Subject: Delivery drone that flies and rolls, for a hospital campus

Hello,

We fit out sites with transport equipment. One customer, a hospital, wants to send samples and medicines between buildings. We need a delivery drone that flies between them and then drives on its own wheels to the hand-over point, with its propellers standing still. We expect to take 50 a year. It is a mid-priced product: cost matters, but reliability comes first.

It carries one of the hospital's standard boxes, 220 x 150 x 90 mm, up to 1 kg. Staff load and unload by hand. The box stays locked in on the way, is released by command, and has to ride within 10 degrees of level in steady flight. The farthest building is 1.5 km away. We want out and back on one charge at about 10 m/s.

On the ground it runs on smooth, level floors and paving at 1.5 m/s or more, over joints and cable covers up to 4 mm high, and turns on the spot. It parks in a locker 1,400 mm wide, 1,050 mm deep and 450 mm high. Two people lift it, so it should weigh no more than 12.5 kg with its box.

It works outdoors in light rain. It must survive touching down level at 1 m/s. If a battery or its wiring fails, it must still be able to land. People stand nearby, so no blade tip may be reachable from the side, and both a person beside it and the remote operator must be able to cut motor power.

Site staff will change batteries between trips, without tools.

Please tell us what you propose, and where you see weak points.

Kind regards,
Integration office

**Design reasoning**

**What the trip asks for**

I size the craft for 11.3 kg in the air. My estimate is 9.0 kg empty plus the 1 kg box, so this leaves 1.3 kg for growth. Hover then takes 111 N. On the ground each of four wheels carries 28 N.

The level box decides more than the weight does. Shrouded rotors must turn the oncoming air downward. With 0.284 m² of disc, reckoned as open rotors because the shrouds are short, hover moves √(1.225 x 0.284 x 111 / 2) = 4.4 kg/s, and stopping that at 10 m/s costs 44 N. With the body's own drag I count on about 50 N of push.

**Leaning the rotors, not the box**

The simple layout is four fixed 300 mm shrouded rotors with small wheels below. It has the same disc area and fits the locker, but it must pitch the whole body by atan(50/111) = 24 degrees. The box may lean 10, so this layout loses.

I split the lift instead. Four fixed rotors sit in two side pods. Four more sit inside ring wheels at the corners, and these tilt: flat for lift, upright for driving. With all eight at 16.7 N and the wheels leaned 48.5 degrees forward, the wheels give 50 N of push and 44 N of lift. The pods add the other 67 N, and the body stays level.

The wheels can't go fully upright in flight, because the pods alone give 4 x 22 = 88 N. The tilt therefore has to hold any angle.

The ring axes lie along the fuselage, so the craft rolls sideways. Turned the other way it would roll nose first, but the leaned rotors would push it sideways in the air.

**Eight rotors on one motor**

All eight use the same 3508 outrunner. Hover takes 13.9 N and 0.25 N m each, against 0.30 rated. Level cruise takes 0.41 x 16.7/22 = 0.31 in the wheels, just above that rating. Full power gives 22 N for 0.38 N m in a pod and 0.41 in a wheel, against 0.45 peak. In all that is 176 N, 1.6 times the sized weight. The wheels' larger propellers would overload their motors at full voltage, so each controller channel is limited to 33 A.

Propellers run 3 mm inside their shrouds. They are moulded in PA6-GF30, since tips reach 147 m/s. Each motor sits in an aluminium cup on two 8 mm tubes, which also take its heat.

**A wheel with no hub**

A propeller fills the middle, so the rim runs on six V-rollers around a fixed ring. Eccentric studs set the play. A hoop of 10 mm square aluminium tube carries the rollers; the forward face is only a cover. A 25 W gearmotor turns a 16-tooth pinion in the rim's 272 teeth, 85:1 with its gearhead. At 130 rpm a 300 mm wheel does 2.0 m/s.

Turning on the spot is the hard case. With a friction of 0.8 and the wheels 390 mm from the middle, each must push 0.8 x 28 x 222/390 = 12.7 N, or 1.9 N m. The drive gives 1.1 N m rated and 2.5 peak, so turns must be short.

**Holding the tilt**

A wheel dragged sideways is twisted about its tilt axis by 0.8 x 28 N x 0.15 m = 3.4 N m. The drive is rated at 4.2. Standing up from the landing skids takes more for a moment, 0.8 x 28 N x 0.144 m + 28 N x 0.043 m = 4.4 N m, within its peak of 8. Its 40:1 worm has a lead angle of 4.4 degrees and should hold without power, so I fit no brake. The wheel tilts through 90 degrees in 3 s.

On the ground the hollow 12 mm shaft sees 28 N at 186 mm from its outer bearing. That is 5.2 N m and about 38 MPa, easy for 7075. Its 8 mm bore passes the wheel's leads, 4.5 and 3 mm thick. They twist by a quarter turn, so no slip ring is needed.

**Wings and landing legs**

Each pod hangs on one bent 16 x 1 aluminium tube. Two rotors at full power bend it with 44 N x 0.234 m = 10.3 N m at the socket's edge, 62 MPa.

With the wheels flat, the craft lands on two skids. I estimate 34 N/mm at each foot. A 1 m/s landing leaves 1.4 J per leg: √(2 x 1.4 x 34,000) plus 28 N of weight makes about 340 N. That bends the printed leg to about 27 MPa at its lower bolt, against 48 for PA12. The same stop, 340 x 4 / 11.3 = 120 m/s², bends a spar under its wing and pod of about 0.8 kg with 22.5 N m, 135 MPa, and a tilt shaft under its wheel of about 0.7 kg with 15.6 N m, 115 MPa. Both alloys bear that. A 2 mm aluminium cross frame ties the two legs of an end together and keeps their moments out of the skin.

**Getting the box out**

A floor hatch would be simplest, but the belly is 66 mm above the ground and the box is 90 tall. So the box goes through a door in the right flank. The door falls open onto the skid, and a hand-pulled slide brings the box 70 mm out. A servo turns the latch hook, and runs on standby power while the motors are dead. If the servo fails, two screws reached from outside free the door.

**Processes for fifty craft**

Skins, pods, rims and rings are powder-printed PA12, painted. Moulds or laminating tools for this many large shapes would not pay at 50 a year. Printing asks for powder exits, and for seams that lap with 0.2 mm of play. Deck, bulkheads and plates are laser-cut 5052 sheet. Knuckles and wheel necks are machined from 7075. The propellers are the exception that gets mould tools.

**Power that survives a fault**

Two six-cell 11 Ah packs each feed one end, 60 A in hover and 125 A at most. A heavy tie joins both ends behind their switches. If one side opens, the other feeds all eight rotors with 120 A, or 2 x 79 = 158 A until the craft has slowed from cruise. That is above its socket's 110 A rating but below its 180 A peak, so the craft lands at once. The 150 A switches and fuses must grow to suit, and the sockets too if the grilles take the current past that peak. A stop button on the nose and a radio relay lie in series in the enable loops of both switches.

Boards need varnish, which isn't specified yet. Trays under the hatch vents catch rain and drain it outward.

**Building and servicing**

Bulkheads are riveted to the deck, then the hull halves slide on from both ends and are bonded. Legs go up through the skin. The tilt units enter from the ends, and nose and tail close them in. Wings bolt into a central socket. A wheel plugs into its knuckle and comes off with two screws. Hatches snap off by hand, the packs are strapped, and each pack's plug mates as it is lowered.

**Check against the brief**

- Box, 1 kg: the size is met, with room for 225 x 153 x 91 mm, but only 1 mm remains under the open hook. A bulging box may catch; to be tested.
- Loading by hand: to be tried with staff. The slide leaves about 34 mm of box beyond the flank to grip.
- Box locked in and released by command: met, by hook and servo.
- Level ride, 10 m/s: to be tested in flight, together with the wheel rotors' motor temperature. Their 0.31 N m exceeds the rating, so a stronger motor or a slight lean of the body must be worked out first. So must pitch trim: the push acts lower than the drag, which loads the rear rotors beyond 16.7 N.
- 1.5 km out and back: about 79 A per end for 5 minutes plus a minute of hover uses 7.6 of 11 Ah, without wind. To be tested.
- Ground speed: met, 2.0 m/s against 1.5, with the propellers standing still.
- Turning on the spot: to be tested; it takes the drives beyond their rating, to 1.9 of 2.5 N m peak.
- 4 mm joints: the skids clear the floor by 6 mm unloaded. To be tested under load.
- Locker: the size is met, 1,246 of 1,400 mm wide, 942 of 1,050 long with wheels flat, 401 of 450 high. But the craft rolls along its width, so it can't drive in from the front and must be lifted in. Could the locker open on its 1,050 mm side, so that the craft rolls in?
- 12.5 kg: 10.0 kg estimated with the box; to be weighed.
- Landing at 1 m/s: holds by the sum above; to be drop-tested.
- Battery fault: if one side opens, landing from hover takes 120 A, within the socket's 180 A peak and the 150 A fuse; to be tested. The pack and its protection board have no stated limit yet and must be specified for at least 158 A. A short behind the switches would stop both ends. In place of the tie, each rotor needs its own controller, and these and the tilt drives a feed from both packs through fuses and blocking diodes, at some cost in weight and room. Landing on seven rotors is then to be tested too.
- Blade tips: met from the side with the wheels flat, as for take-off and landing. They turn within shrouds 35 and 41 mm deep, at the rear wheels almost flush with the lower face. The faces of the shrouds are open. They need finger-proof grilles, whose weight and loss of thrust have to be worked out.
- Motor cut-off: met by radio. The nose button cuts power too, but with the wheels flat a hand reaches it between two open rotors, which is a weak spot. It must give way to a button on each wing tip, outside the rotors.
- Light rain: to be tested. The rotor motors are unsealed, and must be ordered with lacquered windings and stainless bearings.
- Battery change without tools: met. The two packs must go in charged alike, which staff have to watch. A comparator must block the start if they differ by over 0.3 V.
- Reliability: not shown. Rollers, tilt drives and twisting leads need an endurance run before release.
- Cost: not costed; to be worked out for 50 a year before release. Eight rotors and four tilting wheels are the price of the level box.

The worm's hold under vibration also needs a test, as nothing backs it up. In flight the tilt motor must correct any creep its encoder shows.

The model that follows doesn't have these changes yet. Next:

1. Draw in the supply, grilles, stop buttons, pack check and tilt control, and specify the packs, the varnish and the rotor motors' protection; release waits for all of them.
2. Redo the weight, thrust, pitch trim, current and range sums, and choose the stronger motor or the lean by them. Then run the tests named above, also before release.
3. Settle the locker with the hospital; release needn't wait.

design.py (build123d, millimetres) builds the pieces and their assembly, and ends with product, the parts list, where each made piece names the folder of its shop programs. Its other words: bodies: what moves as one, the first standing still; joins: how the copies of a body hold; joints: a tree, each at 0 in the pose drawn; stops: copies that meet at the end of a range; couples: gears, screws, belts and cables; rolls: how it runs on the floor; cables: drawn only; order: each copy with the way it comes from, and how far; show: about six seconds of the product at work; along: threaded on before the wire is fixed; carries: the load of its use; yearly: how many are made in a year; spec: the ratings, loads, sizes and flows of such a product; drives: what moves each axis; tools: tool points with their payload; balances: it walks, flies, swims or balances. Part 1 of 4:

FILE: design.py
"""Land-air delivery drone: four pod rotors, four tilting ring wheels with propellers, a parcel bay with a side door."""
import functools
import math

from build123d import *


# ---- Layout: the nose is at -x, the left side at -y
WHEEL_X, WHEEL_Y, WHEEL_R = 321, 222, 150  # hubs; the tilt axes cross the fuselage at hub height
POD_X, POD_Y, POD_Z = 137, 286, 380  # pod rotors
ENDS = SIDES = (-1, 1)
CORNERS = [(end, side) for end in ENDS for side in SIDES]
TILT, LATCH_TURN, DOOR_SWING = 90, 60, 108.4  # the open door lies on the right skid
WALL, PLAY = 1.2, 0.2  # sintered skins, and the gap between sintered pieces
INSERT_D, INSERT_L, LONG_INSERT_L = 4, 4, 5.7  # M3 heat-set inserts
M3_CLEAR, M2_CLEAR, SUNK_HEAD = 3.4, 2.3, 2.25
SEAT_FIT, PIN_FIT, ROLLER_FIT = 0.015, 0.03, 0.06  # interference of bearing seats, of pins, of rollers
BOND_GAP = 0.03  # play of seats that take retaining compound

# ---- Fuselage: x, half width, belly, back, fullness of the section
HULL_ROWS = [(-370, 35, 119, 178, 3), (-321, 55, 101, 204, 3), (-250, 78, 80, 239, 3), (-150, 100, 66, 273, 3), (0, 111, 66, 291, 3),
             (120, 103, 73, 284, 3), (220, 82, 91, 255, 3.3), (300, 56, 111, 218, 4), (364, 37, 129, 180, 5.5)]
NOSE_SHOULDER, NOSE_X = -363, -387
TAIL_SHOULDER, TAIL_BEVEL = 360, 3
TAIL_X, TAIL_LEAN = 367, 0.2  # the tail's face leans out at its top
WINDOW_W, WINDOW_H, WINDOW_Z, WINDOW_T = 43, 25, 152, 2
LIP, CAP_LIP = 6, 4  # laps of the seams
HATCH = [(17, 41), (122, 41), (148, 56), (215, 56), (290, 42)]  # x, half width
LEDGE = 3
HOOKS_X, HOOK_W, HOOK_T, HOOK_L, BARB = (60, 207), 14, 1.6, 14, 0.8  # snap hooks of the hatches
DRIP = [(20.5, 18), (80, 18), (90, 37.5), (123, 37.5), (149, 52.3), (188, 52.3), (198, 49.8), (229, 49.8), (286.3, 39)]  # x, half width of the tray under a hatch's notch and vents
DRIP_GAP, DRIP_T, AIR_SLOT, AIR_SLOTS = 4, 0.8, 1.8, [(x, x + 38) for x in (92, 136, 180, 224)]  # air passes over the tray's lips
SCUPPER_AT, SCUPPER_D = (281.5, 35), 7  # the tray drains outward at its two low corners
CAP_SCREW_X = WHEEL_X - 9
BEAD = 1.2  # round the knuckles
VENT_D, VENT_DX, VENT_DY, VENTS_X = 2.6, 6.4, 5.4, 96
PIT, BACKING = 1.2, WALL + PLAY  # outside the hatches the vents are blind, in a thicker skin
LIGHT = [(200, 211), (227, 208), (258, 202), (290, 194), (321, 183), (352, 169), (392, 145)]  # distance ahead, height
LIGHT_W, LIGHT_T, LED_X = 11, 1.2, -240
BAY_X = 116
DOOR_X, DOOR_SILL, DOOR_TOP, DOOR_GAP = 112.6, 78, 188, 0.6  # opening in the right flank
DOOR_RIB, DOOR_RIB_T, DOOR_RIBS_X, DOOR_REST_Z = 8, 2, (22, 75), 144  # a cross rib lies where the door meets the skid
HINGE_Y, HINGE_Z, HINGE_R, HINGE_PIN = 80, 74, 4, (3, 18)
DOOR_LUG, HULL_LUG = (70, 80), (80.6, 88.6)  # along the hinge
BELLY_X, BELLY_Z, SONAR_D = 150, 72, 16  # pad for the height sensor
DRAIN_D, DRAINS = 6, [(20, 12), (60, 12), (198, 12), *[(x, y) for x in (128, 138, 148, 158, 168) for y in (22, 32)]]  # they let water out and cooling air in
BUTTON_X, BUTTON_LEAN, BUTTON_D, BUTTON_PAD = -357, 28, 12, 4.5  # stop button on the nose

# ---- Wings, pods, tips
DIHEDRAL, WING_AT = 43, (155, 374)  # the wing's middle plane passes this y, z
WING_FRONT, WING_CHORD, WING_T = -97, 212, 29
WING_FOIL = [(0, 0), (0.02, 0.36), (0.08, 0.7), (0.2, 0.95), (0.35, 1), (0.55, 0.88), (0.78, 0.5), (1, 0.05)]  # part of the chord, of the half thickness
TIP_FOIL = [(0, 0), (0.02, 0.42), (0.08, 0.8), (0.2, 1), (0.35, 0.92), (0.55, 0.66), (0.78, 0.35), (1, 0.05)]
TIP_ROOT, TIP_END = (400, -91, 184, 31), (623, -39, 126, 27)  # y, leading edge, chord, thickness
FOIL_WALL, WING_RIBS = 1, (92, 140)
TUBE_D, TUBE_WALL = 16, 1  # spars, spine and skid rails
SPAR_START, SPAR_END, SPAR_Z, SPAR_BEND, SPAR_BOLTS, SPAR_HOLE, SOCKET_L = 8, 465, 381, 64, (7, 33), 4.1, 60
POD_R, POD_FLAT, POD_H, POD_BORE = 132, 120, 35, 104
POD_LIP, POD_WIRE_X, POD_WIRE_Z = 109, 28, 373
POD_MOTOR_Z = -17.5  # back of the motor cup, from the pod's middle
PORT_R, PORT_D, PORT_COVER_D, PORT_SCREW_R, POD_PLUG = 131.5, 34, 42, 18, (20, 11, 10)  # opening under the outer end of a bar, so far from the rotor, and the motor's plug in it

# ---- Skids
LEG_X, RAIL_Y, RAIL_Z, LEG_SPLAY = 188, 134, 16, 33.5
LEG_W, LEG_T, LEG_L, FOOT_D, RAIL_GRIP = 38, 14, 167, 19.5, 20
LEG_HOLLOW, LEG_SWAY = ((12, 1.2), (102, 2.4)), 2  # way up the leg and wall there; room to flex in the hull's skin
LEG_FORK, LEG_TOP_W, LEG_BOLTS, LEG_SEAT, LEG_GROOVE, LEG_INSERT = 112, 18, (120, 160), 7.2, 7.4, (5, 6)  # the head straddles a cross frame, with two M4
CROSS_T, CROSS_BEAM, CROSS_POST, CROSS_TENON, CROSS_LAP, DRIVER_HOLE = 2, (92, 130), (37, 68), (39, 47), 57, 8  # cross frame: heights of its beam, y of its posts, tenons and bond

# ---- Rotor unit, heights from the back of its cup
CUP_D, CUP_H, CUP_EDGE, CUP_WALL, CUP_BACK = 46, 18, 0.8, 1, 1
FLOOR_D, FLOOR_BACK, CUP_FLOOR, LUG_TOP, CUP_VENT = 32, 3, 6.5, 11.4, 114  # the motor's seat hangs on two lugs between two vents of so many degrees
CUP_VENT_R, CUP_VENT_W, VENT_NICK = 18.9, 6, 0.9  # the vents break clean into the motor's bore
STRUT_D, STRUT_WALL, STRUT_Z, STRUT_ANGLE, STRUT_HOLE, STRUT_DEPTH, BOSS_D, BOSS_L = 8, 1, 6.2, 45, 8.1, 8, 12, 8
MOTOR_PCD, BELL_D, BELL_TOP, NECK_D, DRIVE_PIN_R = 25, 41, 22, 14, 5  # four M3 on 25
LEAD_W, LEAD_R, LEAD_NOTCH = 6, (7.5, 16), (7, 9, 3)  # channel in the cup's floor to each bar; width, inner end and height of the leads' exit from the motor's base
COLLAR_D, COVER_D, PROP_SEAT, PROP_HUB, TIP_GAP = 55, 39, 28, 4, 3
BLADE_ROOT, BLADE_TIP, BLADE_CAMBER, BLADE_EDGE, TIP_TRIM = 18, 26, 0.04, 0.8, 0.5  # chords, camber as a part of the chord, trailing edge, what the tip circle cuts off
BLADE_PITCH = [(0, 0), (0.13, 2), (0.25, 17), (0.4, 25), (0.55, 23), (0.7, 20), (0.85, 17.5), (1, 15)]
CAP_D, CAP_H, CAP_EDGE = 26, 6.5, 2.5
PROP_THREAD, PROP_PITCH, PROP_BORE, PROP_NUT = 5, 0.8, 5.05, (8, 11.8, 5)  # M5 stud; across flats, flange and height of its lock nut

# ---- Ring wheel, in its own plane: z points aft
RING_BORE, RING_HALF, RING_LIP, RING_NECK = 114.5, 20.5, 121, 116.6
WHEEL_MOTOR_Z = 14.5  # back of the motor cup, from the wheel's middle
TYRE_D, RIM_EDGE, FRAME_EDGE, RIM_FACE = 6, -4.5, -5.3, 18.9
BAND_Z, BAND_UP = -14, (50, 66)  # the thicker lower half of the forward face, and where it runs out
ARC_R, ARC_SEAT = 128.5, (119.5, 19.6)
ROLLERS, ROLLER_R, ROLLER_D, ROLLER_W, TRACK_DEPTH = 6, 130.5, 23, 5.2, 2
STUD_D, STUD_PITCH, STUD_END, STUD_THREAD, STUD_BODY, STUD_COLLAR, STUD_SHOULDER, STUD_SLOT, ECCENTRIC = 4, 0.7, -19.5, 5.5, 5.5, 8, 5.4, (1, 1.2), 1
HOOP, HOOP_WALL, HOOP_R, HOOP_AFT, HOOP_GAP = 10, 1, 129.5, -4, 6.6  # square tube; its ends stand so many degrees from the tilt axis
HOOP_FORE, RING_LUGS, LUG_ANGLE, LUG_H = HOOP_AFT - HOOP, 4, 6, 7
NECK_W, NECK_R, WING_ANGLE, WING_TOP, NECK_ANGLES, SPIGOT_D, SPIGOT_L = 28, (121.5, 137.5), 20, 1.5, (9.5, 17), 25.94, 16
PLUG_D, PLUG_L, PLUG_TAILS, WIRE_SLOT, WIRE_FLOOR = 18, 9, (14, 4), (8, 141), -7.5  # plug in the spigot, room and slot for its leads, which are potted there
PLUG_BORE, SOCKET_BORE, PLUG_LEAD = 18.1, 18.3, 0.5  # the socket floats in its seat, and the neck's bore centres it
KEY_POCKET, PLUG_SCREW_L, SOCKET_FLOAT = (3.3, 3.5, 7.5), 5, 0.3  # a set screw keys and keeps each half: its pocket's size, way from the back and floor radius
MODULE, RING_TEETH, PINION_TEETH, GEAR_Z, GEAR_W = 1, 272, 16, 4, 5
PINION_R = MODULE * (RING_TEETH - PINION_TEETH) / 2
DRIVE_D, DRIVE_L, DRIVE_PILOT, DRIVE_PCD, DRIVE_SHAFT, DRIVE_FLAT, DRIVE_FACE, DRIVE_PLATE = 22, 38, 9, 17, 4, 1.5, 1.5, 2  # wheel gearmotor
WIPER_W, FRAME_WALL, FRAME_SCREW_ANGLES, FRAME_SEAT = 3, 1, (70, 180, 290), 1.5
FELT, SEAL_R, SEAL_SHELF, STUD_DOME = RIM_EDGE - FRAME_EDGE, 124.5, 0.9, (8.8, 0.8)  # aft felt ring and its shelf; bore and roof of the domes over the studs
SEAL_Z = RIM_FACE - WALL - FELT

# ---- Knuckle and tilt drive: y from the middle plane, x toward the craft's end
KNUCKLE_D, KNUCKLE_BORE, KNUCKLE_BACK, SOCKET_SEAT, KNUCKLE_FLOOR, KNUCKLE_END = 32, 26, 42.5, 46, 52.5, 69
KNUCKLE_SCREW_Y, KNUCKLE_SCREW_ANGLES, KEY_PIN, KEY_Y, KEY_W, KEY_L = 62, (120, 240), (4, 8), 66, 4.06, 5.5
SHAFT_D, SHAFT_BORE, SHAFT_FLAT, SHAFT_END, JOURNAL_D = 12, 8, 5.1, 8.5, 10
OUTER_BEARING, INNER_BEARING, WORM_BEARING, ROLLER_BEARING = (12, 24, 6), (10, 19, 5), (8, 16, 5), (4, 9, 4)  # 6901, 6800, 688, 684
OUTER_Y, INNER_Y = 33, 11  # inner faces of the shaft's bearings
OUTER_LUG, INNER_LUG, LUG_R = (32, 42), (10, 16), 16
HOUSING_X, BRIDGE_Z, HOUSING_TOP = (-25, 21), (17, 26), 37
WORM_Y, WORM_D, WORM_TEETH, WORM_WHEEL_W, WORM_HUB_W, BACKLASH = 22, 13, 40, 7, 12, 0.12
WORM_Z, WORM_LEAD = (WORM_D + MODULE * WORM_TEETH) / 2, math.pi * MODULE
WORM_HELIX = math.degrees(math.atan(MODULE / WORM_D))  # 4.4 degrees: it locks itself
WORM_NEAR, WORM_FAR, WORM_THREAD, WORM_CORE = -23, 14, 8.5, 10.3  # bearings' faces, half the thread's length
TANG, WORM_SLOT, END_FLOAT = 2.5, (6, 2.9, 4.5), 0.1  # the motor's tang floats in a slot of the worm
WORM_WINDOW = (-17.5, 14, 11)  # from, to, width
STOP_D, STOP_R, STOP_L, STOP_SLOT = 3, 14.8, 30, 3.4
PLATE_T, PLATE_X = 3, HOUSING_X[0] - 3
HOUSING_SCREWS, MOUNT_SCREWS = [(-37, -8), (37, -8), (0, 21.5)], [(-30, -21), (30, -21), (-40, 32), (40, 32)]
TILT_MOTOR_D, TILT_MOTOR_L, TILT_PILOT, TILT_PCD, TILT_SHAFT_L = 22, 50, 10, 17, 7.5
READER_Y, READER_SCREW_Z, READER_WIRE_Z = 29.2, -9.5, -4.5

SHEET, BEND_R, FLANGE, RIVET_D = 1.2, 1.2, 11, 3
DECK_Z, DECK_Y = 191, 62
DECK_TOP = DECK_Z + SHEET
CHEEK_X, CHEEK_TABS, CHEEK_RIVETS = 12, (28, 58), (35, 51)
BULKHEAD_Y, BULKHEAD_Z, BULKHEAD_RIVETS = 76, 77, (-54, -41, 41, 54)
END_X = WHEEL_X + PLATE_X  # outer face of the end bulkheads
END_TABS, END_RIVET_Y, SPINE_Z, RIVET_IN = (34, 50), 42, 125.5, 6.5
BATTERY, BATTERY_X, STRAP_X, STRAP_W, STRAP_T = (172, 64, 58), 107, 75, 20, 1.2
PACK_PLUG_X, PACK_PLUG, SOCKET_Z, SOCKET_SCREW_Y = 205, (17, 36), (181, 205), 24  # QS8, 110 A
MOTOR_PLUG_AT, MOTOR_PLUG = (170, 45), (20.5, 8.2, 30)  # MR60, 30 A
PARCEL, CARRIER_Z, CARRIER_RIB, CARRIER_WALL, RIB_PITCH = (220, 150, 90), 92, 12, 125, 26
SLIDE_W, SLIDE_T, SLIDE_END, SLIDE_TRAVEL, SLIDE_PLAY, SLIDE_FINGER, SLIDE_PIN = 28, 1.6, 82, 70, 0.3, (16, 3, 22), (3, 8)  # it draws the parcel out
PULL_W, PULL_T, PULL_BAR, PULL_EYE = 10, 1, 3, (89, 116, 20)  # its webbing loop: y, z and bore of the finger's end
LATCH_Y, TONGUE_Z, TONGUE_T, TONGUE_R, HOOK_R, POST_D = 84, 183, 3, 16.5, 13, 5
BOLT_D, BOLT_BEARING_Z, BOLT_TOP, BOLT_SLOT = 12.5, 187, 197.5, (3, 2.5)
SERVO, SERVO_Z, SERVO_EAR_Z, SERVO_SCREWS, LATCH_SCREW_X = (12, 23, 25), 199.5, 205, (-8.5, 19.5), (-29, 29)
DOOR_SENSOR_AT, MAGNET, MAGNET_Z, MAGNET_OFFSET = (-27, 99.5), (4, 2), 184.5, 5  # the pole faces one blade of the reed, so its flux crosses the contact
MAGNET_AT = (DOOR_SENSOR_AT[0] + MAGNET_OFFSET, DOOR_SENSOR_AT[1])
VOLTS, BOARD_CORNER, BOARD_HOLE = 22.2, 3, 3.2
STANDOFF, BOARD_T, STACK = 6, 1.6, 30.5  # M3 on a 30.5 square
ESC_AT, POWER_AT, SWITCH_AT = (0, 161), (42, 147), (-43, 147)  # y, z on the equipment panels
PANEL_Y, PANEL_Z, PANEL_WINDOW, PANEL_SCREWS = 71, (108, 184), (61, 113, 184.5), [(side * 66.5, z) for side in SIDES for z in (132, 174)]
POWER_BOARD, POWER_HOLES, SWITCH_HOLES = (34, 60), (26, 52), 56
DRIVE_BOARD, DRIVE_HOLES, DRIVE_BOARD_X = (68, 72), (60, 64), 250
EAR_AT, VIDEO_AT, VIDEO = (56, 64), (100, 48.5), (25, 25, 7)  # deck ears for flight controller and radio; video transmitter

UP = (Align.CENTER, Align.CENTER, Align.MIN)
DOWN = (Align.CENTER, Align.CENTER, Align.MAX)


def polar(r, angle):
    return r * math.cos(math.radians(angle)), r * math.sin(math.radians(angle))


def slab(x=(-700, 700), y=(-700, 700), z=(-700, 700)):
    """A box between the given limits."""
    x, y, z = sorted(x), sorted(y), sorted(z)
    return Solid.make_box(x[1] - x[0], y[1] - y[0], z[1] - z[0], Plane((x[0], y[0], z[0])))


def rod(d, start, way, length):
    return Solid.make_cylinder(d / 2, length, Plane(start, z_dir=way))


def countersink(d, place):
    """Seat of an ISO 10642 head, and its clearance hole."""
    head, clear = SUNK_HEAD * d / 2, {2: M2_CLEAR, 3: M3_CLEAR}[d] / 2
    with BuildPart() as seat:
        with BuildSketch(Plane.XZ):
            Polygon((0, 1), (head + 1, 1), (clear, clear - head), (clear, -3.2), (0, -3.2), align=None)
        revolve(axis=Axis.Z)
    return seat.part.moved(place)



def hull_row(x):
    """Half width, belly, back and fullness at x, on smooth curves through the rows."""
    rows = HULL_ROWS
    k = max(0, min(len(rows) - 2, sum(row[0] <= x for row in rows) - 1))

    def slope(at, i):
        m = max(1, min(len(rows) - 2, at))
        a, b, c = rows[m - 1:m + 2]
        first, second = (b[i] - a[i]) / (b[0] - a[0]), (c[i] - b[i]) / (c[0] - b[0])
        return first + (second - first) * (2 * rows[at][0] - a[0] - b[0]) / (c[0] - a[0])

    h = rows[k + 1][0] - rows[k][0]
    t = (x - rows[k][0]) / h
    return [(1 + 2 * t) * (1 - t) ** 2 * rows[k][i] + t * (1 - t) ** 2 * h * slope(k, i) + t * t * (3 - 2 * t) * rows[k + 1][i] + t * t * (t - 1) * h * slope(k + 1, i) for i in range(1, 5)]


def hull_z(x, y, way=1):
    """Height of the back (way 1) or the belly (-1)."""
    half, low, high, n = hull_row(x)
    return (low + high) / 2 + way * (high - low) / 2 * (1 - abs(y / half) ** n) ** (1 / n)


def hull_y(x, z):
    half, low, high, n = hull_row(x)
    return half * (1 - abs((2 * z - low - high) / (high - low)) ** n) ** (1 / n)


def oval(x, half, middle, rise, n, lean=0):
    count, points = 32, []
    for k in range(count):
        y, z = polar(1, 360 * k / count - 90)
        size = (abs(y) ** n + abs(z) ** n) ** (-1 / n)
        points.append((x + lean * (middle + rise * z * size - WINDOW_Z), half * y * size, middle + rise * z * size))
    return Wire([Edge.make_spline(points, periodic=True, parameters=list(range(count + 1)))])


def hull_section(x, inset=0, scale=1, shift=0, lean=0, roof=0):
    half, low, high, n = hull_row(x)
    return oval(x + shift, half * scale - inset, (low + high - roof) / 2, (high - low) / 2 * scale - inset - roof / 2, n, lean)


@functools.cache
def hull_body(start, stop, inset=0):
    count = max(2, round(abs(stop - start) / 32))
    return Solid.make_loft([hull_section(start + (stop - start) * k / count, inset) for k in range(count + 1)])


def half_hull(end, inset=0):
    """The body of one half, a little longer than the piece."""
    return hull_body(-end * 8, end * (WHEEL_X + 8), inset)


def nose_sections(inset=0):
    """The flanks, then the dome."""
    start, roof, dome = -WHEEL_X - 4 * (inset > 0), BACKING * (inset > 0), [polar(1, angle) for angle in range(0, 81, 10)]
    flanks = [hull_section(start + (NOSE_SHOULDER - start) * k / 7, inset, roof=roof) for k in range(7)]
    return flanks + [hull_section(NOSE_SHOULDER + (NOSE_X - NOSE_SHOULDER) * ahead, inset * size, size, inset * ahead, roof=roof * size) for size, ahead in dome]


def nose_runs(inset=0):
    return [nose_sections(inset)]


def tail_runs(inset=0):
    """The flanks, the bevelled shoulder and the frame of the window."""
    start, stop, roof = WHEEL_X + 4 * (inset > 0), TAIL_SHOULDER - inset / 2, BACKING * (inset > 0)
    flanks = [hull_section(start + (stop - start) * k / 3, inset, lean=TAIL_LEAN * k / 3, roof=roof) for k in range(4)]
    bevel = hull_section(TAIL_SHOULDER + TAIL_BEVEL, TAIL_BEVEL + inset / 2, shift=-inset, lean=TAIL_LEAN, roof=roof)
    return [flanks, [flanks[-1], bevel], [bevel, oval(TAIL_X - inset, WINDOW_W / 2 + 2, WINDOW_Z, WINDOW_H / 2 + 2, 7, TAIL_LEAN)]]


def plan_prism(end, rows, corner, grow=0):
    """It stands on the deck's level; rows are x and half width."""
    with BuildPart() as prism:
        with BuildSketch(Plane.XY.offset(DECK_TOP)) as outline:
            Polygon(*[(end * x, y) for x, y in rows], *[(end * x, -y) for x, y in rows[::-1]], align=None)
            fillet(outline.vertices(), corner)
            if grow:
                offset(amount=grow)
        extrude(amount=120)
    return prism.part


def hatch_prism(end, grow):
    return plan_prism(end, HATCH, 8, grow)


def hook_places(end):
    """The keepers' catching edges, with y outward."""
    edges = [(end * x, hatch_width(x) - LEDGE) for x in HOOKS_X]
    return [Pos(x, side * y, round(hull_z(x, y) - HOOK_L)) * Rot(Z=90 - 90 * side) for x, y in edges for side in SIDES]


def door_prism(grow=0):
    with BuildPart() as prism:
        with BuildSketch(Plane.XZ.offset(grow - DOOR_SILL)):
            with Locations((0, DOOR_TOP + grow)):
                RectangleRounded(2 * (DOOR_X + grow), 160, 5 + grow, align=(Align.CENTER, Align.MAX))
        extrude(amount=-60)
    return prism.part


def knuckle_beads(end, start, stop):
    """The low beads round both knuckles, between two stations."""
    axis, near, far = (end * WHEEL_X, -100, WHEEL_R), end * (WHEEL_X - 24), end * (WHEEL_X + 24)
    rings = hull_body(near, far, -BEAD) & rod(KNUCKLE_D + 1 + 2 * BEAD, axis, (0, 1, 0), 200)
    return (rings - hull_body(near, far, WALL / 2)) & slab((end * start, end * stop))


def cap_screws(end):
    """Seats of the screws that hold nose or tail: one in the back, one in the belly."""
    x = end * CAP_SCREW_X
    return [Pos(x, 0, round(hull_z(x, 0) - 5, 1)), Pos(x, 0, round(hull_z(x, 0, -1) + 5, 1)) * Rot(X=180)]


def vents(end, start, stop, width, clear=(), inner=lambda x: 0):
    """Places in slanting streaks along the back."""
    places = []
    for i in range(math.ceil(start / VENT_DX), int(stop / VENT_DX) + 1):
        for j in range(-12, 13):
            x, y = end * VENT_DX * (i + j % 2 / 2), VENT_DY * j
            if (i + (abs(j) + j % 2) // 2) % 4 < 3 and (2 * i + abs(j)) % 7 and abs(x) <= stop and inner(abs(x)) <= abs(y) <= width(abs(x)) and all(math.hypot(x - p.position.X, y - p.position.Y) > 11 for p in clear):
                places.append((x, y))
    return places


def pits(skin, places):
    """Blind vents, square to the skin: no rain gets through them."""
    hits = [skin.find_intersection_points(Axis((x, y, POD_Z), (0, 0, -1)))[0] for x, y in places]
    return [rod(VENT_D, at - out * PIT, out, 2 * PIT) for at, out in hits]


def half_width(rows, x):
    return next(a + (b - a) * (x - u) / (v - u) for (u, a), (v, b) in zip(rows, rows[1:]) if x <= v)


def hatch_width(x):
    return half_width(HATCH, x)


def wing_plane(side, x=0, y=0):
    """On the wing's middle plane, with z out along the span."""
    way = polar(1, DIHEDRAL)
    return Plane((x, side * y, WING_AT[1] + (y - WING_AT[0]) * math.tan(math.radians(DIHEDRAL))), x_dir=(1, 0, 0), z_dir=(0, side * way[0], way[1]))


def leg_place(end, side):
    """On the rail's axis, with z up the leg and x away from the craft's middle."""
    up = polar(1, LEG_SPLAY)
    return Location(Plane((end * LEG_X, side * RAIL_Y, RAIL_Z), x_dir=(end, 0, 0), z_dir=(0, -side * up[1], up[0])))


def on_leg(up, out=0):
    """y and z of a point so far up a right leg, and so far outside its axis."""
    rise, lean = polar(1, LEG_SPLAY)
    return RAIL_Y - up * lean + out * rise, RAIL_Z + up * rise + out * lean


def leg_bolts(*ups):
    return [(side * y, z) for y, z in map(on_leg, ups) for side in SIDES]


def light_height(x):
    return next(a + (b - a) * (-x - u) / (v - u) for (u, a), (v, b) in zip(LIGHT, LIGHT[1:]) if -x <= v)


def led_place(side):
    """A lamp behind a side light, or behind the nose light (side 0)."""
    if not side:
        return Location(Plane((NOSE_X + 9, 0, light_height(NOSE_X)), z_dir=(-1, 0, 0)))
    z = light_height(LED_X)
    return Location(Plane((LED_X, side * round(hull_y(LED_X, z) - 8, 1), z), z_dir=(0, side, 0)))


BELLY_PLACE = Pos(-BELLY_X, 0, BELLY_Z) * Rot(X=180)
BUTTON_PLACE = Pos(BUTTON_X, 0, round(hull_z(BUTTON_X, 0) + 1, 1)) * Rot(Y=-BUTTON_LEAN)


def hinge_lugs(end):
    """The hull's half of a door hinge."""
    with BuildPart() as lugs:
        with BuildSketch(Plane.YZ.offset(end * HULL_LUG[0])):
            with Locations((HINGE_Y, HINGE_Z)):
                Circle(HINGE_R)
                Polygon((-20, 14), (-20, 1), (0, -HINGE_R), (0, HINGE_R), (DOOR_SILL - HINGE_Y - 0.5, HINGE_R + 2), (DOOR_SILL - HINGE_Y - 0.5, 14), align=None)
        extrude(amount=end * (HULL_LUG[1] - HULL_LUG[0]))
    return lugs.part


def hull(end):
    outside, inside, under = half_hull(end), half_hull(end, WALL), half_hull(end, 2 * WALL + PLAY)
    backed = [[(VENTS_X - 4, 46.5), (HATCH[1][0] + 8, 46.5)], [(HATCH[-1][0] - 4, 47.5), (WHEEL_X - CAP_LIP - 0.5, 47.5)]] + [[(x, hatch_width(x) + 14.5) for x in (HATCH[2][0] - 2, HATCH[3][0], HATCH[-1][0] - 12)]] * (end < 0)
    with BuildPart() as thick:  # where the skin is doubled
        add(hatch_prism(end, LEDGE))  # ledge under the hatch
        add([plan_prism(end, rows, 2) for rows in backed])  # behind the blind vents
        add(slab((end * 10, end * (DOOR_X - 8)), (DOOR_SILL, 150), (DOOR_TOP - LEDGE, DOOR_TOP + LEDGE)))  # ledge behind the door
        with Locations(*[leg_place(end, side) * Pos(0, 0, LEG_FORK + 5) for side in SIDES]):  # round the legs
            Box(LEG_W + 10, LEG_T + 12, 50, align=DOWN)
    with BuildPart() as solid:  # all that stays standing inside the skin
        add(thick.part - under)
        with BuildSketch(Plane.YZ.offset(end * (BAY_X + SHEET))):  # rib behind the bay bulkhead
            with Locations((0, DECK_Z / 2 - 1)):
                Rectangle(300, DECK_Z - 2)
            with Locations((0, BULKHEAD_Z + 7)):
                RectangleRounded(2 * BULKHEAD_Y - 9, 300, 34, align=(Align.CENTER, Align.MIN), mode=Mode.SUBTRACT)
            with Locations(*leg_bolts(LEG_BOLTS[0])):  # the cross frame passes here
                Circle(12.5, mode=Mode.SUBTRACT)
        extrude(amount=end * WALL)
        with BuildSketch(Plane.YZ.offset(end * END_X)):  # rib behind the end bulkhead
            with Locations((0, WHEEL_R + 12)):
                Rectangle(200, 200)
                RectangleRounded(91, 82, 10, mode=Mode.SUBTRACT)
        extrude(amount=end * WALL)
        for side in SIDES:
            add(slab((end * (CHEEK_X + SHEET), end * (CHEEK_X + SHEET + WALL)), (side * 54, side * 150), (228, 300)))  # rib behind the cheek
        with BuildSketch(Plane.YZ.offset(end * (LEG_X + CROSS_T / 2))):  # ribs behind the cross frame: they take the skids' thrust into both flanks
            foot = on_leg(LEG_BOLTS[0], LEG_T / 2 + LEG_SWAY + 0.5)
            Polygon((CROSS_LAP, DECK_Z - 2), (CROSS_LAP, foot[1] + (foot[0] - CROSS_LAP) / math.tan(math.radians(LEG_SPLAY))), foot, (150, foot[1]), (150, DECK_Z - 2), align=None)
            mirror(about=Plane.YZ)
        extrude(amount=end * WALL)
        with Locations(*hook_places(end)):  # keepers of the hatch
            Box(HOOK_W, LEDGE, 2 * HOOK_L, align=(Align.CENTER, Align.MIN, Align.MIN))
        with Locations(*[place * Pos(0, 0, -WALL) for place in cap_screws(end)]):
            Cylinder(4.3, 10, align=UP)
        if end < 0:
            with Locations(BELLY_PLACE * Pos(0, 0, -WALL)):
                Cylinder(12, 30, align=UP)
            with Locations(*[led_place(side) * Pos(0, 0, 1) for side in SIDES]):
                Cylinder(3.2, 14, align=UP)
    with BuildPart() as shell:
        add(outside)
        add(hinge_lugs(end))
        add(inside - solid.part, mode=Mode.SUBTRACT)
        add(knuckle_beads(end, 0, WHEEL_X + 4))
        add(slab((0, end * WHEEL_X)), mode=Mode.INTERSECT)
        add(hatch_prism(end, 0) - half_hull(end, WALL + PLAY), mode=Mode.SUBTRACT)
        add(hatch_prism(end, -LEDGE), mode=Mode.SUBTRACT)
        add((door_prism() & half_hull(end, -LIGHT_T)) - half_hull(end, WALL + PLAY), mode=Mode.SUBTRACT)
        if end < 0:  # lap of the middle seam
            add(hull_body(-4, LIP, WALL + PLAY).fuse(hull_body(-5, -1, WALL / 2)) - hull_body(-6, LIP + 1, 2 * WALL + PLAY) - door_prism(LEDGE))
        add(rod(HINGE_PIN[0], (end * DOOR_LUG[1], HINGE_Y, HINGE_Z), (end, 0, 0), 12), mode=Mode.SUBTRACT)
        add(rod(KNUCKLE_D + 1, (end * WHEEL_X, -100, WHEEL_R), (0, 1, 0), 200), mode=Mode.SUBTRACT)
        for side in SIDES:
            with Locations(wing_plane(side, 0, 30).location):
                Cylinder(TUBE_D / 2 + PLAY, 80, align=UP, mode=Mode.SUBTRACT)
            with BuildSketch(wing_plane(side, end * POD_WIRE_X, 40)):  # the pod's plug passes here
                RectangleRounded(MOTOR_PLUG[0] + 2, MOTOR_PLUG[1] + 2, 3)
            extrude(amount=60, mode=Mode.SUBTRACT)
            with BuildSketch(Plane(leg_place(end, side)).offset(LEG_BOLTS[0])):
                RectangleRounded(LEG_W + 2 * PLAY, LEG_T + 2 * LEG_SWAY, 5)
            extrude(amount=-60, mode=Mode.SUBTRACT)
        with Locations(*cap_screws(end)):
            Cylinder(3.1, 10, align=UP, mode=Mode.SUBTRACT)
            Cylinder(M3_CLEAR / 2, 4, mode=Mode.SUBTRACT)
        blind = vents(end, HATCH[-1][0] + 7, WHEEL_X - 9, lambda x: 44, cap_screws(end)) + vents(end, VENTS_X, HATCH[1][0], lambda x: 44, inner=hatch_width)
        drains = [rod(DRAIN_D, (end * x, side * y, 0), (0, 0, 1), hull_z(end * x, y, -1) + 5) for x, y in DRAINS for side in SIDES]
        if end < 0:
            blind += vents(end, HATCH[2][0], HATCH[-1][0] - 16, lambda x: hatch_width(x) + 12, inner=lambda x: hatch_width(x) + 4.5)
            with Locations(*[led_place(side) for side in SIDES]):
                Cylinder(1.6, 20, align=UP, mode=Mode.SUBTRACT)
            with Locations(BELLY_PLACE):
                Cylinder(12 - WALL, 30, align=UP, mode=Mode.SUBTRACT)
                Cylinder(SONAR_D / 2 + 0.1, 6, mode=Mode.SUBTRACT)
        add(drains + pits(outside.shell(), blind), mode=Mode.SUBTRACT)
    return shell.part


def make_front_hull():
    return hull(-1)


def make_rear_hull():
    return hull(1)


def hatch(end):
    """It snaps on, and a finger in its notch pulls it off. A tray under notch and vents catches the rain and lets it out again."""
    with BuildPart() as standing:  # hooks
        with BuildSketch(*[Plane(place * Plane.YZ.location) for place in hook_places(end)]):
            Polygon((-PLAY - HOOK_T, 2 * HOOK_L), (-PLAY - HOOK_T, -4), (-PLAY - 0.4, -4), (BARB, -BARB), (-PLAY, PLAY), (-PLAY, 2 * HOOK_L), align=None)
        extrude(amount=HOOK_W / 2, both=True)
    (x, y), floor = SCUPPER_AT, half_hull(end, WALL + DRIP_GAP)
    sill = round(hull_z(end * (x + SCUPPER_D / 2), y + 1), 1)
    with BuildPart() as trough:  # its floor is level with the scuppers at the low end
        add(plan_prism(end, DRIP, 5, -DRIP_T))
        add(slab((end * (x - 20), end * WHEEL_X), z=(0, sill)), mode=Mode.SUBTRACT)
        add(floor, mode=Mode.SUBTRACT)
    with BuildPart() as drip:
        add(plan_prism(end, DRIP, 5) & half_hull(end, WALL / 2))
        add(half_hull(end, WALL + DRIP_GAP + DRIP_T), mode=Mode.SUBTRACT)
        add(trough.part, mode=Mode.SUBTRACT)
        add(Compound([slab((end * start, end * stop), (-60, 60), (DECK_TOP, POD_Z)) for start, stop in AIR_SLOTS]) - half_hull(end, WALL + AIR_SLOT), mode=Mode.SUBTRACT)
    with BuildPart() as cover:
        add(half_hull(end) & hatch_prism(end, -PLAY))
        add(half_hull(end, WALL) - standing.part, mode=Mode.SUBTRACT)
        add(drip.part)
        with BuildSketch(Plane.XY.offset(hull_z(end * HATCH[0][0], 0) - WALL - DRIP_GAP / 2)):
            with Locations((end * (DRIP[0][0] + DRIP_T + 9), 0)):
                RectangleRounded(16, 20, 6)
        extrude(amount=10, mode=Mode.SUBTRACT)
        holes = [rod(VENT_D, (u, v, hull_z(u, v) - WALL - DRIP_GAP / 2), (0, 0, 1), 6) for u, v in vents(end, VENTS_X, x - SCUPPER_D, lambda u: half_width(DRIP, u) - 2.8)]
        add(holes + [rod(SCUPPER_D, (end * x, side * y, sill), (0, 0, 1), 10) for side in SIDES], mode=Mode.SUBTRACT)
    return cover.part


def make_front_hatch():
    return hatch(-1)


def make_rear_hatch():
    return hatch(1)


def end_cap(end, runs, spread, clear=()):
    """Nose or tail. Its lap and two screw tongues go into the hull."""
    seam, outer, inner = end * WHEEL_X, runs(), runs(WALL)
    lap = [hull_section(seam, inset, shift=end * along) for inset, along in ((WALL + PLAY, 0), (WALL + PLAY, -CAP_LIP), (2 * WALL + PLAY, -CAP_LIP), (2 * WALL + PLAY, 0))]
    faces = [Face(outer[-1][-1]), Face(inner[-1][-1]), Face(outer[0][0], [lap[0]]), Face(lap[1], [lap[2]])]
    for run in (*outer, *inner, lap[:2], lap[2:], [lap[3], inner[0][0]]):
        faces += Shell.make_loft(run).faces()
    blind = pits(Shell.make_loft(outer[0]), vents(end, WHEEL_X + 10, 357, lambda x: spread * hull_row(end * x)[0], clear))
    with BuildPart() as cap:
        add(Solid(Shell(faces)))
        add(knuckle_beads(end, WHEEL_X, 400))
        for way, place in zip((1, -1), cap_screws(end)):
            top = place.position.Z - way * WALL
            with BuildSketch(Plane.XZ):
                Polygon((seam - end * 14, top), (seam - end * 5, top), (seam + end, hull_z(seam, 0, way) - 2 * way), (seam + end * 7, hull_z(seam + end * 7, 0, way) - 0.7 * way), (seam + end * 7, top - 5 * way), (seam - end * 14, top - 5 * way), align=None)
            extrude(amount=4, both=True)
        add([rod(INSERT_D, (end * CAP_SCREW_X, 0, 0), (0, 0, 1), 300), rod(KNUCKLE_D + 1, (seam, -100, WHEEL_R), (0, 1, 0), 200), *blind], mode=Mode.SUBTRACT)
    return cap.part


def make_nose():
    with BuildPart() as nose:
        add(end_cap(-1, nose_runs, 0.72, [BUTTON_PLACE]))
        with Locations(BUTTON_PLACE):
            Cylinder(BUTTON_D / 2 + 3, BUTTON_PAD, align=DOWN)
            Cylinder(BUTTON_D / 2 + 0.1, 12, mode=Mode.SUBTRACT)
        with Locations(led_place(0) * Pos(0, 0, 1)):
            Cylinder(3.2, 6.8, align=UP)
            Cylinder(1.6, 20, align=UP, mode=Mode.SUBTRACT)
    return nose.part


WINDOW_PLANE = Plane((TAIL_X, 0, WINDOW_Z), x_dir=(0, 1, 0), z_dir=(1, 0, -TAIL_LEAN))


def make_tail():
    with BuildPart() as tail:
        add(end_cap(1, tail_runs, 0.87))
        with BuildSketch(WINDOW_PLANE.offset(-0.6)):  # seat of the window and collar of the camera
            RectangleRounded(WINDOW_W + 2.4, WINDOW_H + 2.4, 4)
        extrude(amount=-WINDOW_T - 0.6)
        with BuildSketch(WINDOW_PLANE.offset(-WINDOW_T - 1)):
            Circle(6.5)
        extrude(amount=-5)
        with BuildSketch(WINDOW_PLANE.offset(-WINDOW_T)):
            RectangleRounded(WINDOW_W + PLAY, WINDOW_H + PLAY, 2)
        extrude(amount=5, mode=Mode.SUBTRACT)
        with Locations(WINDOW_PLANE.location):
            Cylinder(5.1, 20, mode=Mode.SUBTRACT)
    return tail.part


def make_window():
    with BuildPart() as window:
        with BuildSketch():
            RectangleRounded(WINDOW_W, WINDOW_H, 2)
        extrude(amount=WINDOW_T)
    return window.part


def light_band():
    with BuildPart() as band:
        with BuildSketch(Plane.XZ):
            with BuildLine():
                upper = Spline(*[(-x, z + LIGHT_W / 2) for x, z in LIGHT])
                lower = Spline(*[(-x, z - LIGHT_W / 2) for x, z in LIGHT])
                ThreePointArc(upper @ 0, (3 - LIGHT[0][0], LIGHT[0][1]), lower @ 0)
                Line(upper @ 1, lower @ 1)
            make_face()
        extrude(amount=120, both=True)
    return band.part


def make_right_light():
    with BuildPart() as light:
        add(half_hull(-1, -LIGHT_T) & (light_band() & slab((PLAY - WHEEL_X, 0), (0, 200))))
        add(half_hull(-1), mode=Mode.SUBTRACT)
    return light.part


def make_left_light():
    return mirror(make_right_light(), Plane.XZ)


def make_nose_light():
    with BuildPart() as light:
        add(Solid.make_loft(nose_sections(-LIGHT_T)) & (light_band() & slab((-400, -WHEEL_X - PLAY))))
        add(Solid.make_loft(nose_sections()), mode=Mode.SUBTRACT)
    return light.part


def make_skid_leg():
    """It is the skid's spring; its head is bolted astride a cross frame."""
    slit = CROSS_T + PLAY
    with BuildPart() as leg:
        for up, width in ((0, LEG_W), (LEG_FORK, LEG_W), (LEG_L, LEG_TOP_W)):
            with BuildSketch(Plane.XY.offset(up)):
                RectangleRounded(width, LEG_T, 5)
        loft(ruled=True)
        with BuildSketch() as foot:
            Polygon((-LEG_W / 2 - 9, 0), (-LEG_W / 2 - 9, TUBE_D / 2 + 0.9), (-LEG_W / 2, FOOT_D / 2), (LEG_W / 2 + 2, FOOT_D / 2), (LEG_W / 2 + 2, 0), align=None)
            fillet(foot.vertices().group_by(Axis.X)[-1].sort_by(Axis.Y)[-1], 8)
        revolve(axis=Axis.X)
        for up, wall in LEG_HOLLOW:  # hollow, with a hole for the powder in the rail's socket
            with BuildSketch(Plane.XY.offset(up)):
                RectangleRounded(LEG_W - 2 * wall, LEG_T - 2 * wall, 5 - wall)
        loft(ruled=True, mode=Mode.SUBTRACT)
        add([rod(6, (-LEG_W / 4, 0, 0), (0, 0, 1), 20), rod(TUBE_D + PLAY, (RAIL_GRIP - LEG_W / 2, 0, 0), (-1, 0, 0), 40)], mode=Mode.SUBTRACT)
        with BuildSketch(Plane.XZ):  # slit with a lead-in
            Polygon((0, LEG_FORK), (slit / 2, LEG_FORK), (slit / 2, LEG_L - 2), (slit / 2 + 1, LEG_L), (0, LEG_L), align=None)
            mirror(about=Plane.YZ)
        extrude(amount=LEG_T, both=True, mode=Mode.SUBTRACT)
        for end in ENDS:  # grooves down to the seats of screws and inserts
            with BuildSketch(Plane.YZ.offset(end * LEG_SEAT)):
                SlotCenterPoint((0, LEG_L), (0, LEG_BOLTS[0]), LEG_GROOVE)
            extrude(amount=end * LEG_W, mode=Mode.SUBTRACT)
        add([rod(d, (0, 0, up), (way, 0, 0), LEG_W) for up in LEG_BOLTS for way, d in zip(ENDS, (4.2, LEG_INSERT[0]))], mode=Mode.SUBTRACT)
    return leg.part


RAIL_L = 2 * (LEG_X - LEG_W / 2 + RAIL_GRIP)


def tube(length, d=TUBE_D, wall=TUBE_WALL):
    with BuildPart() as part:
        with BuildSketch(Plane.YZ):
            Circle(d / 2)
            Circle(d / 2 - wall, mode=Mode.SUBTRACT)
        extrude(amount=length)
    return part.part


def make_skid_rail():
    return tube(RAIL_L)


# ======== Wings, pods and tips

def foil(shape, y, front, chord, thickness, z, wall=0):
    """An upright aerofoil section; with a wall, the room inside it."""
    half, length = thickness / 2 - wall, chord - 11 * wall
    upper = [Vector(front + 2.5 * wall + length * u, y, z + half * v) for u, v in shape]
    lower = [Vector(p.X, y, 2 * z - p.Z) for p in upper]
    steps = [0]
    points = upper[:0:-1] + lower
    for (a, b), (c, d) in zip(shape[:0:-1] + shape[:-1], shape[-2::-1] + shape[1:]):
        steps.append(steps[-1] + math.hypot(a - c, (b - d) / 10))
    return Wire([Edge.make_spline(points, parameters=steps), Edge.make_line(lower[-1], upper[-1])])


def wing_body(start, stop, wall=0):
    return Solid.make_loft([foil(WING_FOIL, y, WING_FRONT, WING_CHORD, WING_T, wing_plane(1, 0, y).origin.Z, wall) for y in (start, stop)], ruled=True)


def tip_body(start, stop, wall=0):
    rows = [[a + (b - a) * (y - TIP_ROOT[0]) / (TIP_END[0] - TIP_ROOT[0]) for a, b in zip(TIP_ROOT, TIP_END)] for y in (start, stop)]
    return Solid.make_loft([foil(TIP_FOIL, *row, POD_Z, wall) for row in rows], ruled=True)


SPAR_ROOT = wing_plane(1, 0, SPAR_START).origin
SPAR_KNEE = Vector(0, WING_AT[0] + (SPAR_Z - WING_AT[1]) / math.tan(math.radians(DIHEDRAL)), SPAR_Z)


def spar_shape(d, bore=0):
    with BuildPart() as spar:
        with BuildLine() as path:
            FilletPolyline(SPAR_ROOT, SPAR_KNEE, (0, SPAR_END, SPAR_Z), radius=SPAR_BEND)
        with BuildSketch(wing_plane(1, 0, SPAR_START)):
            Circle(d / 2)
            if bore:
                Circle(bore / 2, mode=Mode.SUBTRACT)
        sweep(path=path.line)
    return spar.part


def spar_bolts(side):
    return [wing_plane(side, 0, SPAR_START).offset(along).origin for along in SPAR_BOLTS]


def make_spar():
    with BuildPart() as spar:
        add(spar_shape(TUBE_D, TUBE_D - 2 * TUBE_WALL))
        add([rod(SPAR_HOLE, at - (20, 0, 0), (1, 0, 0), 40) for at in spar_bolts(1)], mode=Mode.SUBTRACT)
    return spar.part

def pod_profile(wall=0):
    edge, top = POD_R - 1.2 * wall, POD_H / 2 - wall
    with BuildSketch() as profile:
        Polygon((0, -top), (POD_FLAT - wall / 2, -top), (edge, 0), (POD_FLAT - wall / 2, top), (0, top), align=None)
        fillet(profile.vertices().filter_by(lambda v: v.X > 1), 5 - wall)
    return Plane((POD_X, 0, 0), x_dir=(0, -1, 0), z_dir=(-1, 0, 0)) * profile.sketch.face()


def pod_body(wall=0):
    """Half a pod, about the pod's middle."""
    upright = pod_profile(wall)
    with BuildPart() as body:
        revolve(upright, Axis((POD_X, 0, 0), (0, 0, 1)), 180)
        extrude([upright, upright.mirror(Plane.XZ)], POD_X - wall, dir=(-1, 0, 0))
    return body.part


def pod_flank(side):
    """The straight inner (-1) or outer (1) side of the right pod."""
    return Solid.extrude(pod_profile(), (-2 * POD_X, 0, 0)).moved(Pos(0, POD_Y, POD_Z) * Rot(Z=90 + 90 * side))


def make_right_wing():
    with BuildPart() as ribs:
        for y in WING_RIBS:
            add(slab(y=(y, y + WALL)))
        with Locations(*[wing_plane(1, x, 30).location for x in (-62, 60)]):
            Cylinder(3.5, 200, align=UP, mode=Mode.SUBTRACT)
        with Locations(*[wing_plane(1, end * POD_WIRE_X, 30).location for end in ENDS]):
            Cylinder(4.5, 200, align=UP, mode=Mode.SUBTRACT)
        with Locations(wing_plane(1, 0, 30).location):  # sleeve for the spar, tied to both skins
            Cylinder(TUBE_D / 2 + 1, 170, align=UP)
            Box(10, WING_T, 170, align=UP)
        add(slab(y=(WING_RIBS[-1] + WALL, 700)), mode=Mode.SUBTRACT)
    bevel = Plane((0, POD_Y - POD_R, POD_Z), x_dir=(1, 0, 0), z_dir=(0, -POD_H / 2, POD_R - POD_FLAT)).offset(FOIL_WALL)
    with BuildPart() as feather:  # the upper skin ends bluntly on the pod's bevel
        with BuildSketch(bevel):
            Rectangle(2 * WING_CHORD, 30, align=(Align.CENTER, Align.MIN))
        extrude(amount=-8)
        add(Solid.extrude(wing_body(20, 180).intersect(bevel).face(), -9 * bevel.z_dir), mode=Mode.SUBTRACT)
    with BuildPart() as wing:
        add(wing_body(20, 168))
        add(feather.part, mode=Mode.SUBTRACT)
        add(pod_flank(-1), mode=Mode.SUBTRACT)
        add(wing_body(18, 170, 1.4 * FOIL_WALL) - ribs.part, mode=Mode.SUBTRACT)
        add(slab(z=(POD_Z + POD_H / 2 - 0.8, 500)), mode=Mode.SUBTRACT)
        add(hull_body(-128, 128), mode=Mode.SUBTRACT)
        add(slab((-6, 6), (149, 170), (0, SPAR_Z - TUBE_D / 2)), mode=Mode.SUBTRACT)  # notch for the spar's bend
        with Locations(wing_plane(1, 0, 20).location):
            Cylinder((TUBE_D + PLAY) / 2, 220, align=UP, mode=Mode.SUBTRACT)
    return wing.part


def make_left_wing():
    return mirror(make_right_wing(), Plane.XZ)


def make_right_tip():
    with BuildPart() as ribs:
        for y in (SPAR_END - 4, 545):
            add(slab(y=(y, y + WALL)))
        add([rod(8, (x, 390, POD_Z), (0, 1, 0), 200) for x in (-25, 28)], mode=Mode.SUBTRACT)
        add(rod(TUBE_D + 2, (0, 390, SPAR_Z), (0, 1, 0), SPAR_END - 390))
    with BuildPart() as tip:
        add(tip_body(TIP_ROOT[0], TIP_END[0]))
        add(tip_body(TIP_ROOT[0] - 2, TIP_END[0] - WALL, FOIL_WALL) - ribs.part, mode=Mode.SUBTRACT)
        add(pod_flank(1), mode=Mode.SUBTRACT)
        add(rod(TUBE_D + PLAY, (0, 390, SPAR_Z), (0, 1, 0), SPAR_END - 389), mode=Mode.SUBTRACT)
    return tip.part


def make_left_tip():
    return mirror(make_right_tip(), Plane.XZ)


PORT = Pos(POD_X, 0, -POD_H / 2) * Rot(Z=STRUT_ANGLE) * Pos(-PORT_R, 0, 0)  # in a pod's underside, with x toward the rotor
PORT_SCREWS = [Pos(0, side * PORT_SCREW_R, 0) * Rot(X=180) for side in SIDES]


def make_pod_half_a():
    """Rear half of the right pod and front half of the left; it clasps the spar."""
    spar = Pos(0, -POD_Y, -POD_Z)
    with BuildPart() as kept:  # saddle, duct seat and the ledge of the port
        with Locations(PORT):
            Cylinder(PORT_COVER_D / 2 + 1.5, 2 * WALL, align=UP)
        add(spar_shape(TUBE_D + 2.6).moved(spar))
        with Locations((POD_X, 0, POD_H / 2 - 2.2)):
            Cylinder(POD_LIP + 2, 5, align=UP)
    with BuildPart() as half:
        add(pod_body())
        add(pod_body(WALL) - kept.part, mode=Mode.SUBTRACT)
        add(spar_shape(TUBE_D + PLAY).moved(spar), mode=Mode.SUBTRACT)
        with Locations((POD_X, 0, 0)):
            Cylinder(POD_LIP - 1.8, 50, mode=Mode.SUBTRACT)
        with Locations((POD_X, 0, POD_H / 2 - 1)):
            Cylinder(POD_LIP + PLAY, 5, align=UP, mode=Mode.SUBTRACT)
        add(rod(9, (POD_WIRE_X, -POD_R - 5, POD_WIRE_Z - POD_Z - 1), (0, 1, 0), 22), mode=Mode.SUBTRACT)
        with Locations(PORT):
            Cylinder(PORT_D / 2, 3 * WALL, align=UP, mode=Mode.SUBTRACT)
            with Locations(*PORT_SCREWS):
                Cylinder(2.8, 7, align=DOWN)
                Cylinder(FRAME_PILOT / 2, 7, align=DOWN, mode=Mode.SUBTRACT)
            Cylinder(PORT_COVER_D / 2 + PLAY, WALL, align=UP, mode=Mode.SUBTRACT)
    return half.part


def make_pod_half_b():
    return mirror(make_pod_half_a(), Plane.YZ)


def make_pod_cover():
    """It carries the plug of a pod motor, which comes out with it."""
    with BuildPart() as cover:
        Cylinder(PORT_COVER_D / 2, WALL, align=UP)
        with Locations(*PORT_SCREWS):
            Hole(1.25)
    return cover.part


# ======== Rotor units

CUP_BORE = CUP_D - 2 * CUP_WALL
CUP_INSIDE = [(CUP_BORE / 2, CUP_H), (CUP_BORE / 2, LUG_TOP), (FLOOR_D / 2, LUG_TOP), (FLOOR_D / 2, CUP_FLOOR)]
CUP_BEHIND = [(CUP_BORE / 2, 0), (CUP_BORE / 2, CUP_BACK), (FLOOR_D / 2, CUP_BACK), (FLOOR_D / 2, FLOOR_BACK)]
MOTOR_SCREWS = [Pos(*polar(MOTOR_PCD / 2, 45 + 90 * k), FLOOR_BACK) * Rot(X=180) for k in range(4)]
POD_BAR_L, WHEEL_BAR_L = POD_LIP - 2.5 - FLOOR_D / 2, RING_BORE + 1.5 - FLOOR_D / 2


def cup_vents():
    """Each end is nicked inward, so that no feather edge is left on the lugs."""
    with BuildSketch() as slots:
        for middle in (90, 270):
            with BuildLine(mode=Mode.PRIVATE) as arc:
                CenterArc((0, 0), CUP_VENT_R, middle - CUP_VENT / 2, CUP_VENT)
            SlotArc(arc.edge(), CUP_VENT_W)
            with Locations(*[polar(CUP_VENT_R - VENT_NICK, middle + end * CUP_VENT / 2) for end in ENDS]):
                Circle(CUP_VENT_W / 2)
    return slots.sketch


def make_motor_cup():
    """It seats the motor and takes its heat into the bars and the slipstream; air enters round the back cover."""
    with BuildPart() as cup:
        with BuildSketch(Plane.XZ) as half:
            Polygon((0, FLOOR_BACK), *CUP_BEHIND[::-1], (CUP_D / 2, 0), (CUP_D / 2, CUP_H), *CUP_INSIDE, (0, CUP_FLOOR), align=None)
            fillet(half.vertices().group_by(Axis.X)[-1].sort_by(Axis.Y)[0], CUP_EDGE)
        revolve(axis=Axis.Z)
        extrude(cup_vents(), CUP_H, mode=Mode.SUBTRACT)
        with BuildSketch():  # the motor's leads run through one of these into a bar
            with PolarLocations(sum(LEAD_R) / 2, 2):
                SlotOverall(LEAD_R[1] - LEAD_R[0], LEAD_W)
        extrude(amount=CUP_H, mode=Mode.SUBTRACT)
        with Locations(*MOTOR_SCREWS):
            Cylinder(M3_CLEAR / 2, 2 * CUP_FLOOR, mode=Mode.SUBTRACT)
        drilled = turned((0, 0), (STRUT_HOLE / 2, 0), (STRUT_HOLE / 2, -STRUT_DEPTH), (0, -STRUT_DEPTH - 0.3 * STRUT_HOLE))
        add([drilled.moved(Pos(end * CUP_D / 2, 0, STRUT_Z) * Rot(Y=end * 90)) for end in ENDS], mode=Mode.SUBTRACT)
    return cup.part


def make_pod_bar():
    return tube(POD_BAR_L, STRUT_D, STRUT_WALL)


def make_wheel_bar():
    return tube(WHEEL_BAR_L, STRUT_D, STRUT_WALL)


def bar_bosses(bore, outside):
    """The bars are pushed in through these, from outside. Heights are from the cup's back."""
    with BuildPart() as bosses:
        with BuildSketch(Plane.XY.offset(STRUT_Z)):
            Polygon((bore - BOSS_L, 0), (outside, 0), (outside, BOSS_D / 2), (bore - 2, BOSS_D / 2), (bore - BOSS_L, BOSS_D / 2 - 1), align=None)
        revolve(axis=Axis((0, 0, STRUT_Z), (1, 0, 0)))
        mirror(about=Plane.YZ)
    return bosses.part


def make_pod_duct():
    top, skin = POD_H / 2, POD_BORE + WALL
    with BuildPart() as duct:
        with BuildSketch(Plane.YZ):
            with BuildLine():
                ThreePointArc((POD_BORE, top - 4), (POD_BORE + 1.2, top - 1.2), (POD_BORE + 4, top))
                Polyline((POD_BORE + 4, top), (POD_LIP, top), (POD_LIP, top - 1), (POD_LIP - 2, top - 1), (POD_LIP - 2, top - 2.5), (skin, top - 5), (skin, 4 - top),
                         (POD_LIP - 2, 2 - top), (POD_LIP - 2, -top), (POD_BORE + 1.5, -top), (POD_BORE, 3 - top), (POD_BORE, top - 4))
            make_face()
        revolve(axis=Axis.Z)
        add(bar_bosses(POD_BORE, POD_LIP - 2.2).moved(Pos(0, 0, POD_MOTOR_Z)))
        add(rod(STRUT_D + PLAY, (-120, 0, POD_MOTOR_Z + STRUT_Z), (1, 0, 0), 240), mode=Mode.SUBTRACT)
    return duct.part


def make_motor_cover():
    with BuildPart() as cover:
        Cylinder(COVER_D / 2, CUP_BACK, align=UP)
        Cylinder(MOTOR_PCD / 2 - 5, FLOOR_BACK, align=UP)
    return cover.part


def make_motor_collar():
    with BuildPart() as collar:
        with BuildSketch(Plane.XZ):
            with BuildLine():
                Polyline((NECK_D / 2 + 0.1, BELL_TOP + 3), (NECK_D / 2 + 0.1, BELL_TOP), (COLLAR_D / 2 - 3, BELL_TOP), (COLLAR_D / 2 - WALL, BELL_TOP - 1.5), (COLLAR_D / 2 - WALL, CUP_H - 0.5), (COLLAR_D / 2, CUP_H - 0.5), (COLLAR_D / 2, BELL_TOP - 1))
                ThreePointArc((COLLAR_D / 2, BELL_TOP - 1), (COLLAR_D / 2 - 0.8, BELL_TOP + 0.9), (COLLAR_D / 2 - 2.8, BELL_TOP + 1.8))
                Line((COLLAR_D / 2 - 2.8, BELL_TOP + 1.8), (NECK_D / 2 + 0.1, BELL_TOP + 3))
            make_face()
        revolve(axis=Axis.Z)
        with Locations((0, 0, CUP_H + 0.8)):  # vanes draw air through the motor
            with PolarLocations(BELL_D / 2 + 3.3, 8):
                Box(6, 1, 3.5, align=UP)
        with Locations((0, 0, BELL_TOP)):  # channels over the vents of the bell
            with PolarLocations(16, 8, 22.5):
                Box(12, 5, 1, align=UP, mode=Mode.SUBTRACT)
    return collar.part


def blade_section(part, pitch, hand):
    """A cambered aerofoil about its centre of mass; its nose is at +x on a blade of the right hand."""
    chord, thick = BLADE_ROOT + (BLADE_TIP - BLADE_ROOT) * part ** 2, PROP_HUB - 0.4 - 1.6 * part
    camber = BLADE_CAMBER * chord * min(1, 4 * part)
    faces = [[(hand * chord * (0.42 - u), camber * (4 * u * (1 - u) - 0.7) + way * (v * thick + u ** 3 * (BLADE_EDGE - v * thick)) / 2) for u, v in WING_FOIL] for way in SIDES]
    steps = [way * math.sqrt(u) for way in SIDES for u, v in WING_FOIL[::way]]
    outline = Edge.make_spline(faces[0][:0:-1] + faces[1], parameters=sorted(set(steps)))
    return Face(Wire([outline, Edge.make_line(faces[1][-1], faces[0][-1])])).rotate(Axis.Z, hand * pitch)


def propeller(radius, hand):
    """Two blades that widen to a square tip and pull toward +z. Moulded in glass-filled nylon, reamed true and balanced on the bore."""
    with BuildPart() as blade:
        for part, pitch in BLADE_PITCH:
            with BuildSketch(Plane.YZ.offset(part * (radius + TIP_TRIM))):
                with Locations((0, PROP_HUB / 2)):
                    add(blade_section(part, pitch, hand))
        loft()
    with BuildPart() as prop:
        Cylinder(0.6 * BLADE_ROOT, PROP_HUB, align=UP)
        with PolarLocations(0, 2):
            add(blade.part)
        Cylinder(radius, 40, rotation=(0, 0, 90), mode=Mode.INTERSECT)
        with Locations((0, 0, -1.5), (0, 0, PROP_HUB + 1.5)):  # room for the cap on either face
            Cylinder(CAP_D / 2 + 0.5, 3, mode=Mode.SUBTRACT)
        Hole(PROP_BORE / 2)
        with PolarLocations(DRIVE_PIN_R, 2):
            Hole(1.05)
    return prop.part


def make_pod_propeller_a():
    return propeller(POD_BORE - TIP_GAP, 1)


def make_pod_propeller_b():
    return propeller(POD_BORE - TIP_GAP, -1)


def make_wheel_propeller_a():
    return propeller(RING_BORE - TIP_GAP, 1)


def make_wheel_propeller_b():
    return propeller(RING_BORE - TIP_GAP, -1)


def make_propeller_cap():
    """It only covers the lock nut."""
    with BuildPart() as cap:
        with BuildSketch(Plane.XZ) as half:
            Polygon((0, CAP_H), (CAP_D / 2, CAP_H), (CAP_D / 2, 1), (CAP_D / 2 - 1, 0), (0, 0), align=None)
            fillet(half.vertices().group_by(Axis.X)[-1].sort_by(Axis.Y)[-1], CAP_EDGE)
        revolve(axis=Axis.Z)
        Cylinder(PROP_NUT[1] / 2 + PLAY, PROP_NUT[2] + 0.7, align=UP, mode=Mode.SUBTRACT)
    return cap.part


# ======== Ring wheels

ROLLER_ANGLES = [30 + 360 * k / ROLLERS for k in range(ROLLERS)]  # from the tilt axis
STUDS = [Rot(Z=angle) * Pos(ROLLER_R, 0, 0) for angle in ROLLER_ANGLES]
on_hoop = lambda angles: [Pos(*polar(HOOP_R, angle), HOOP_FORE) * Rot(X=180) for angle in angles]
RING_SCREWS = on_hoop([STRUT_ANGLE + LUG_ANGLE + 360 * k / RING_LUGS for k in range(RING_LUGS)])
NECK_SCREWS, FRAME_SCREWS = on_hoop([side * angle for side in SIDES for angle in NECK_ANGLES]), on_hoop(FRAME_SCREW_ANGLES)
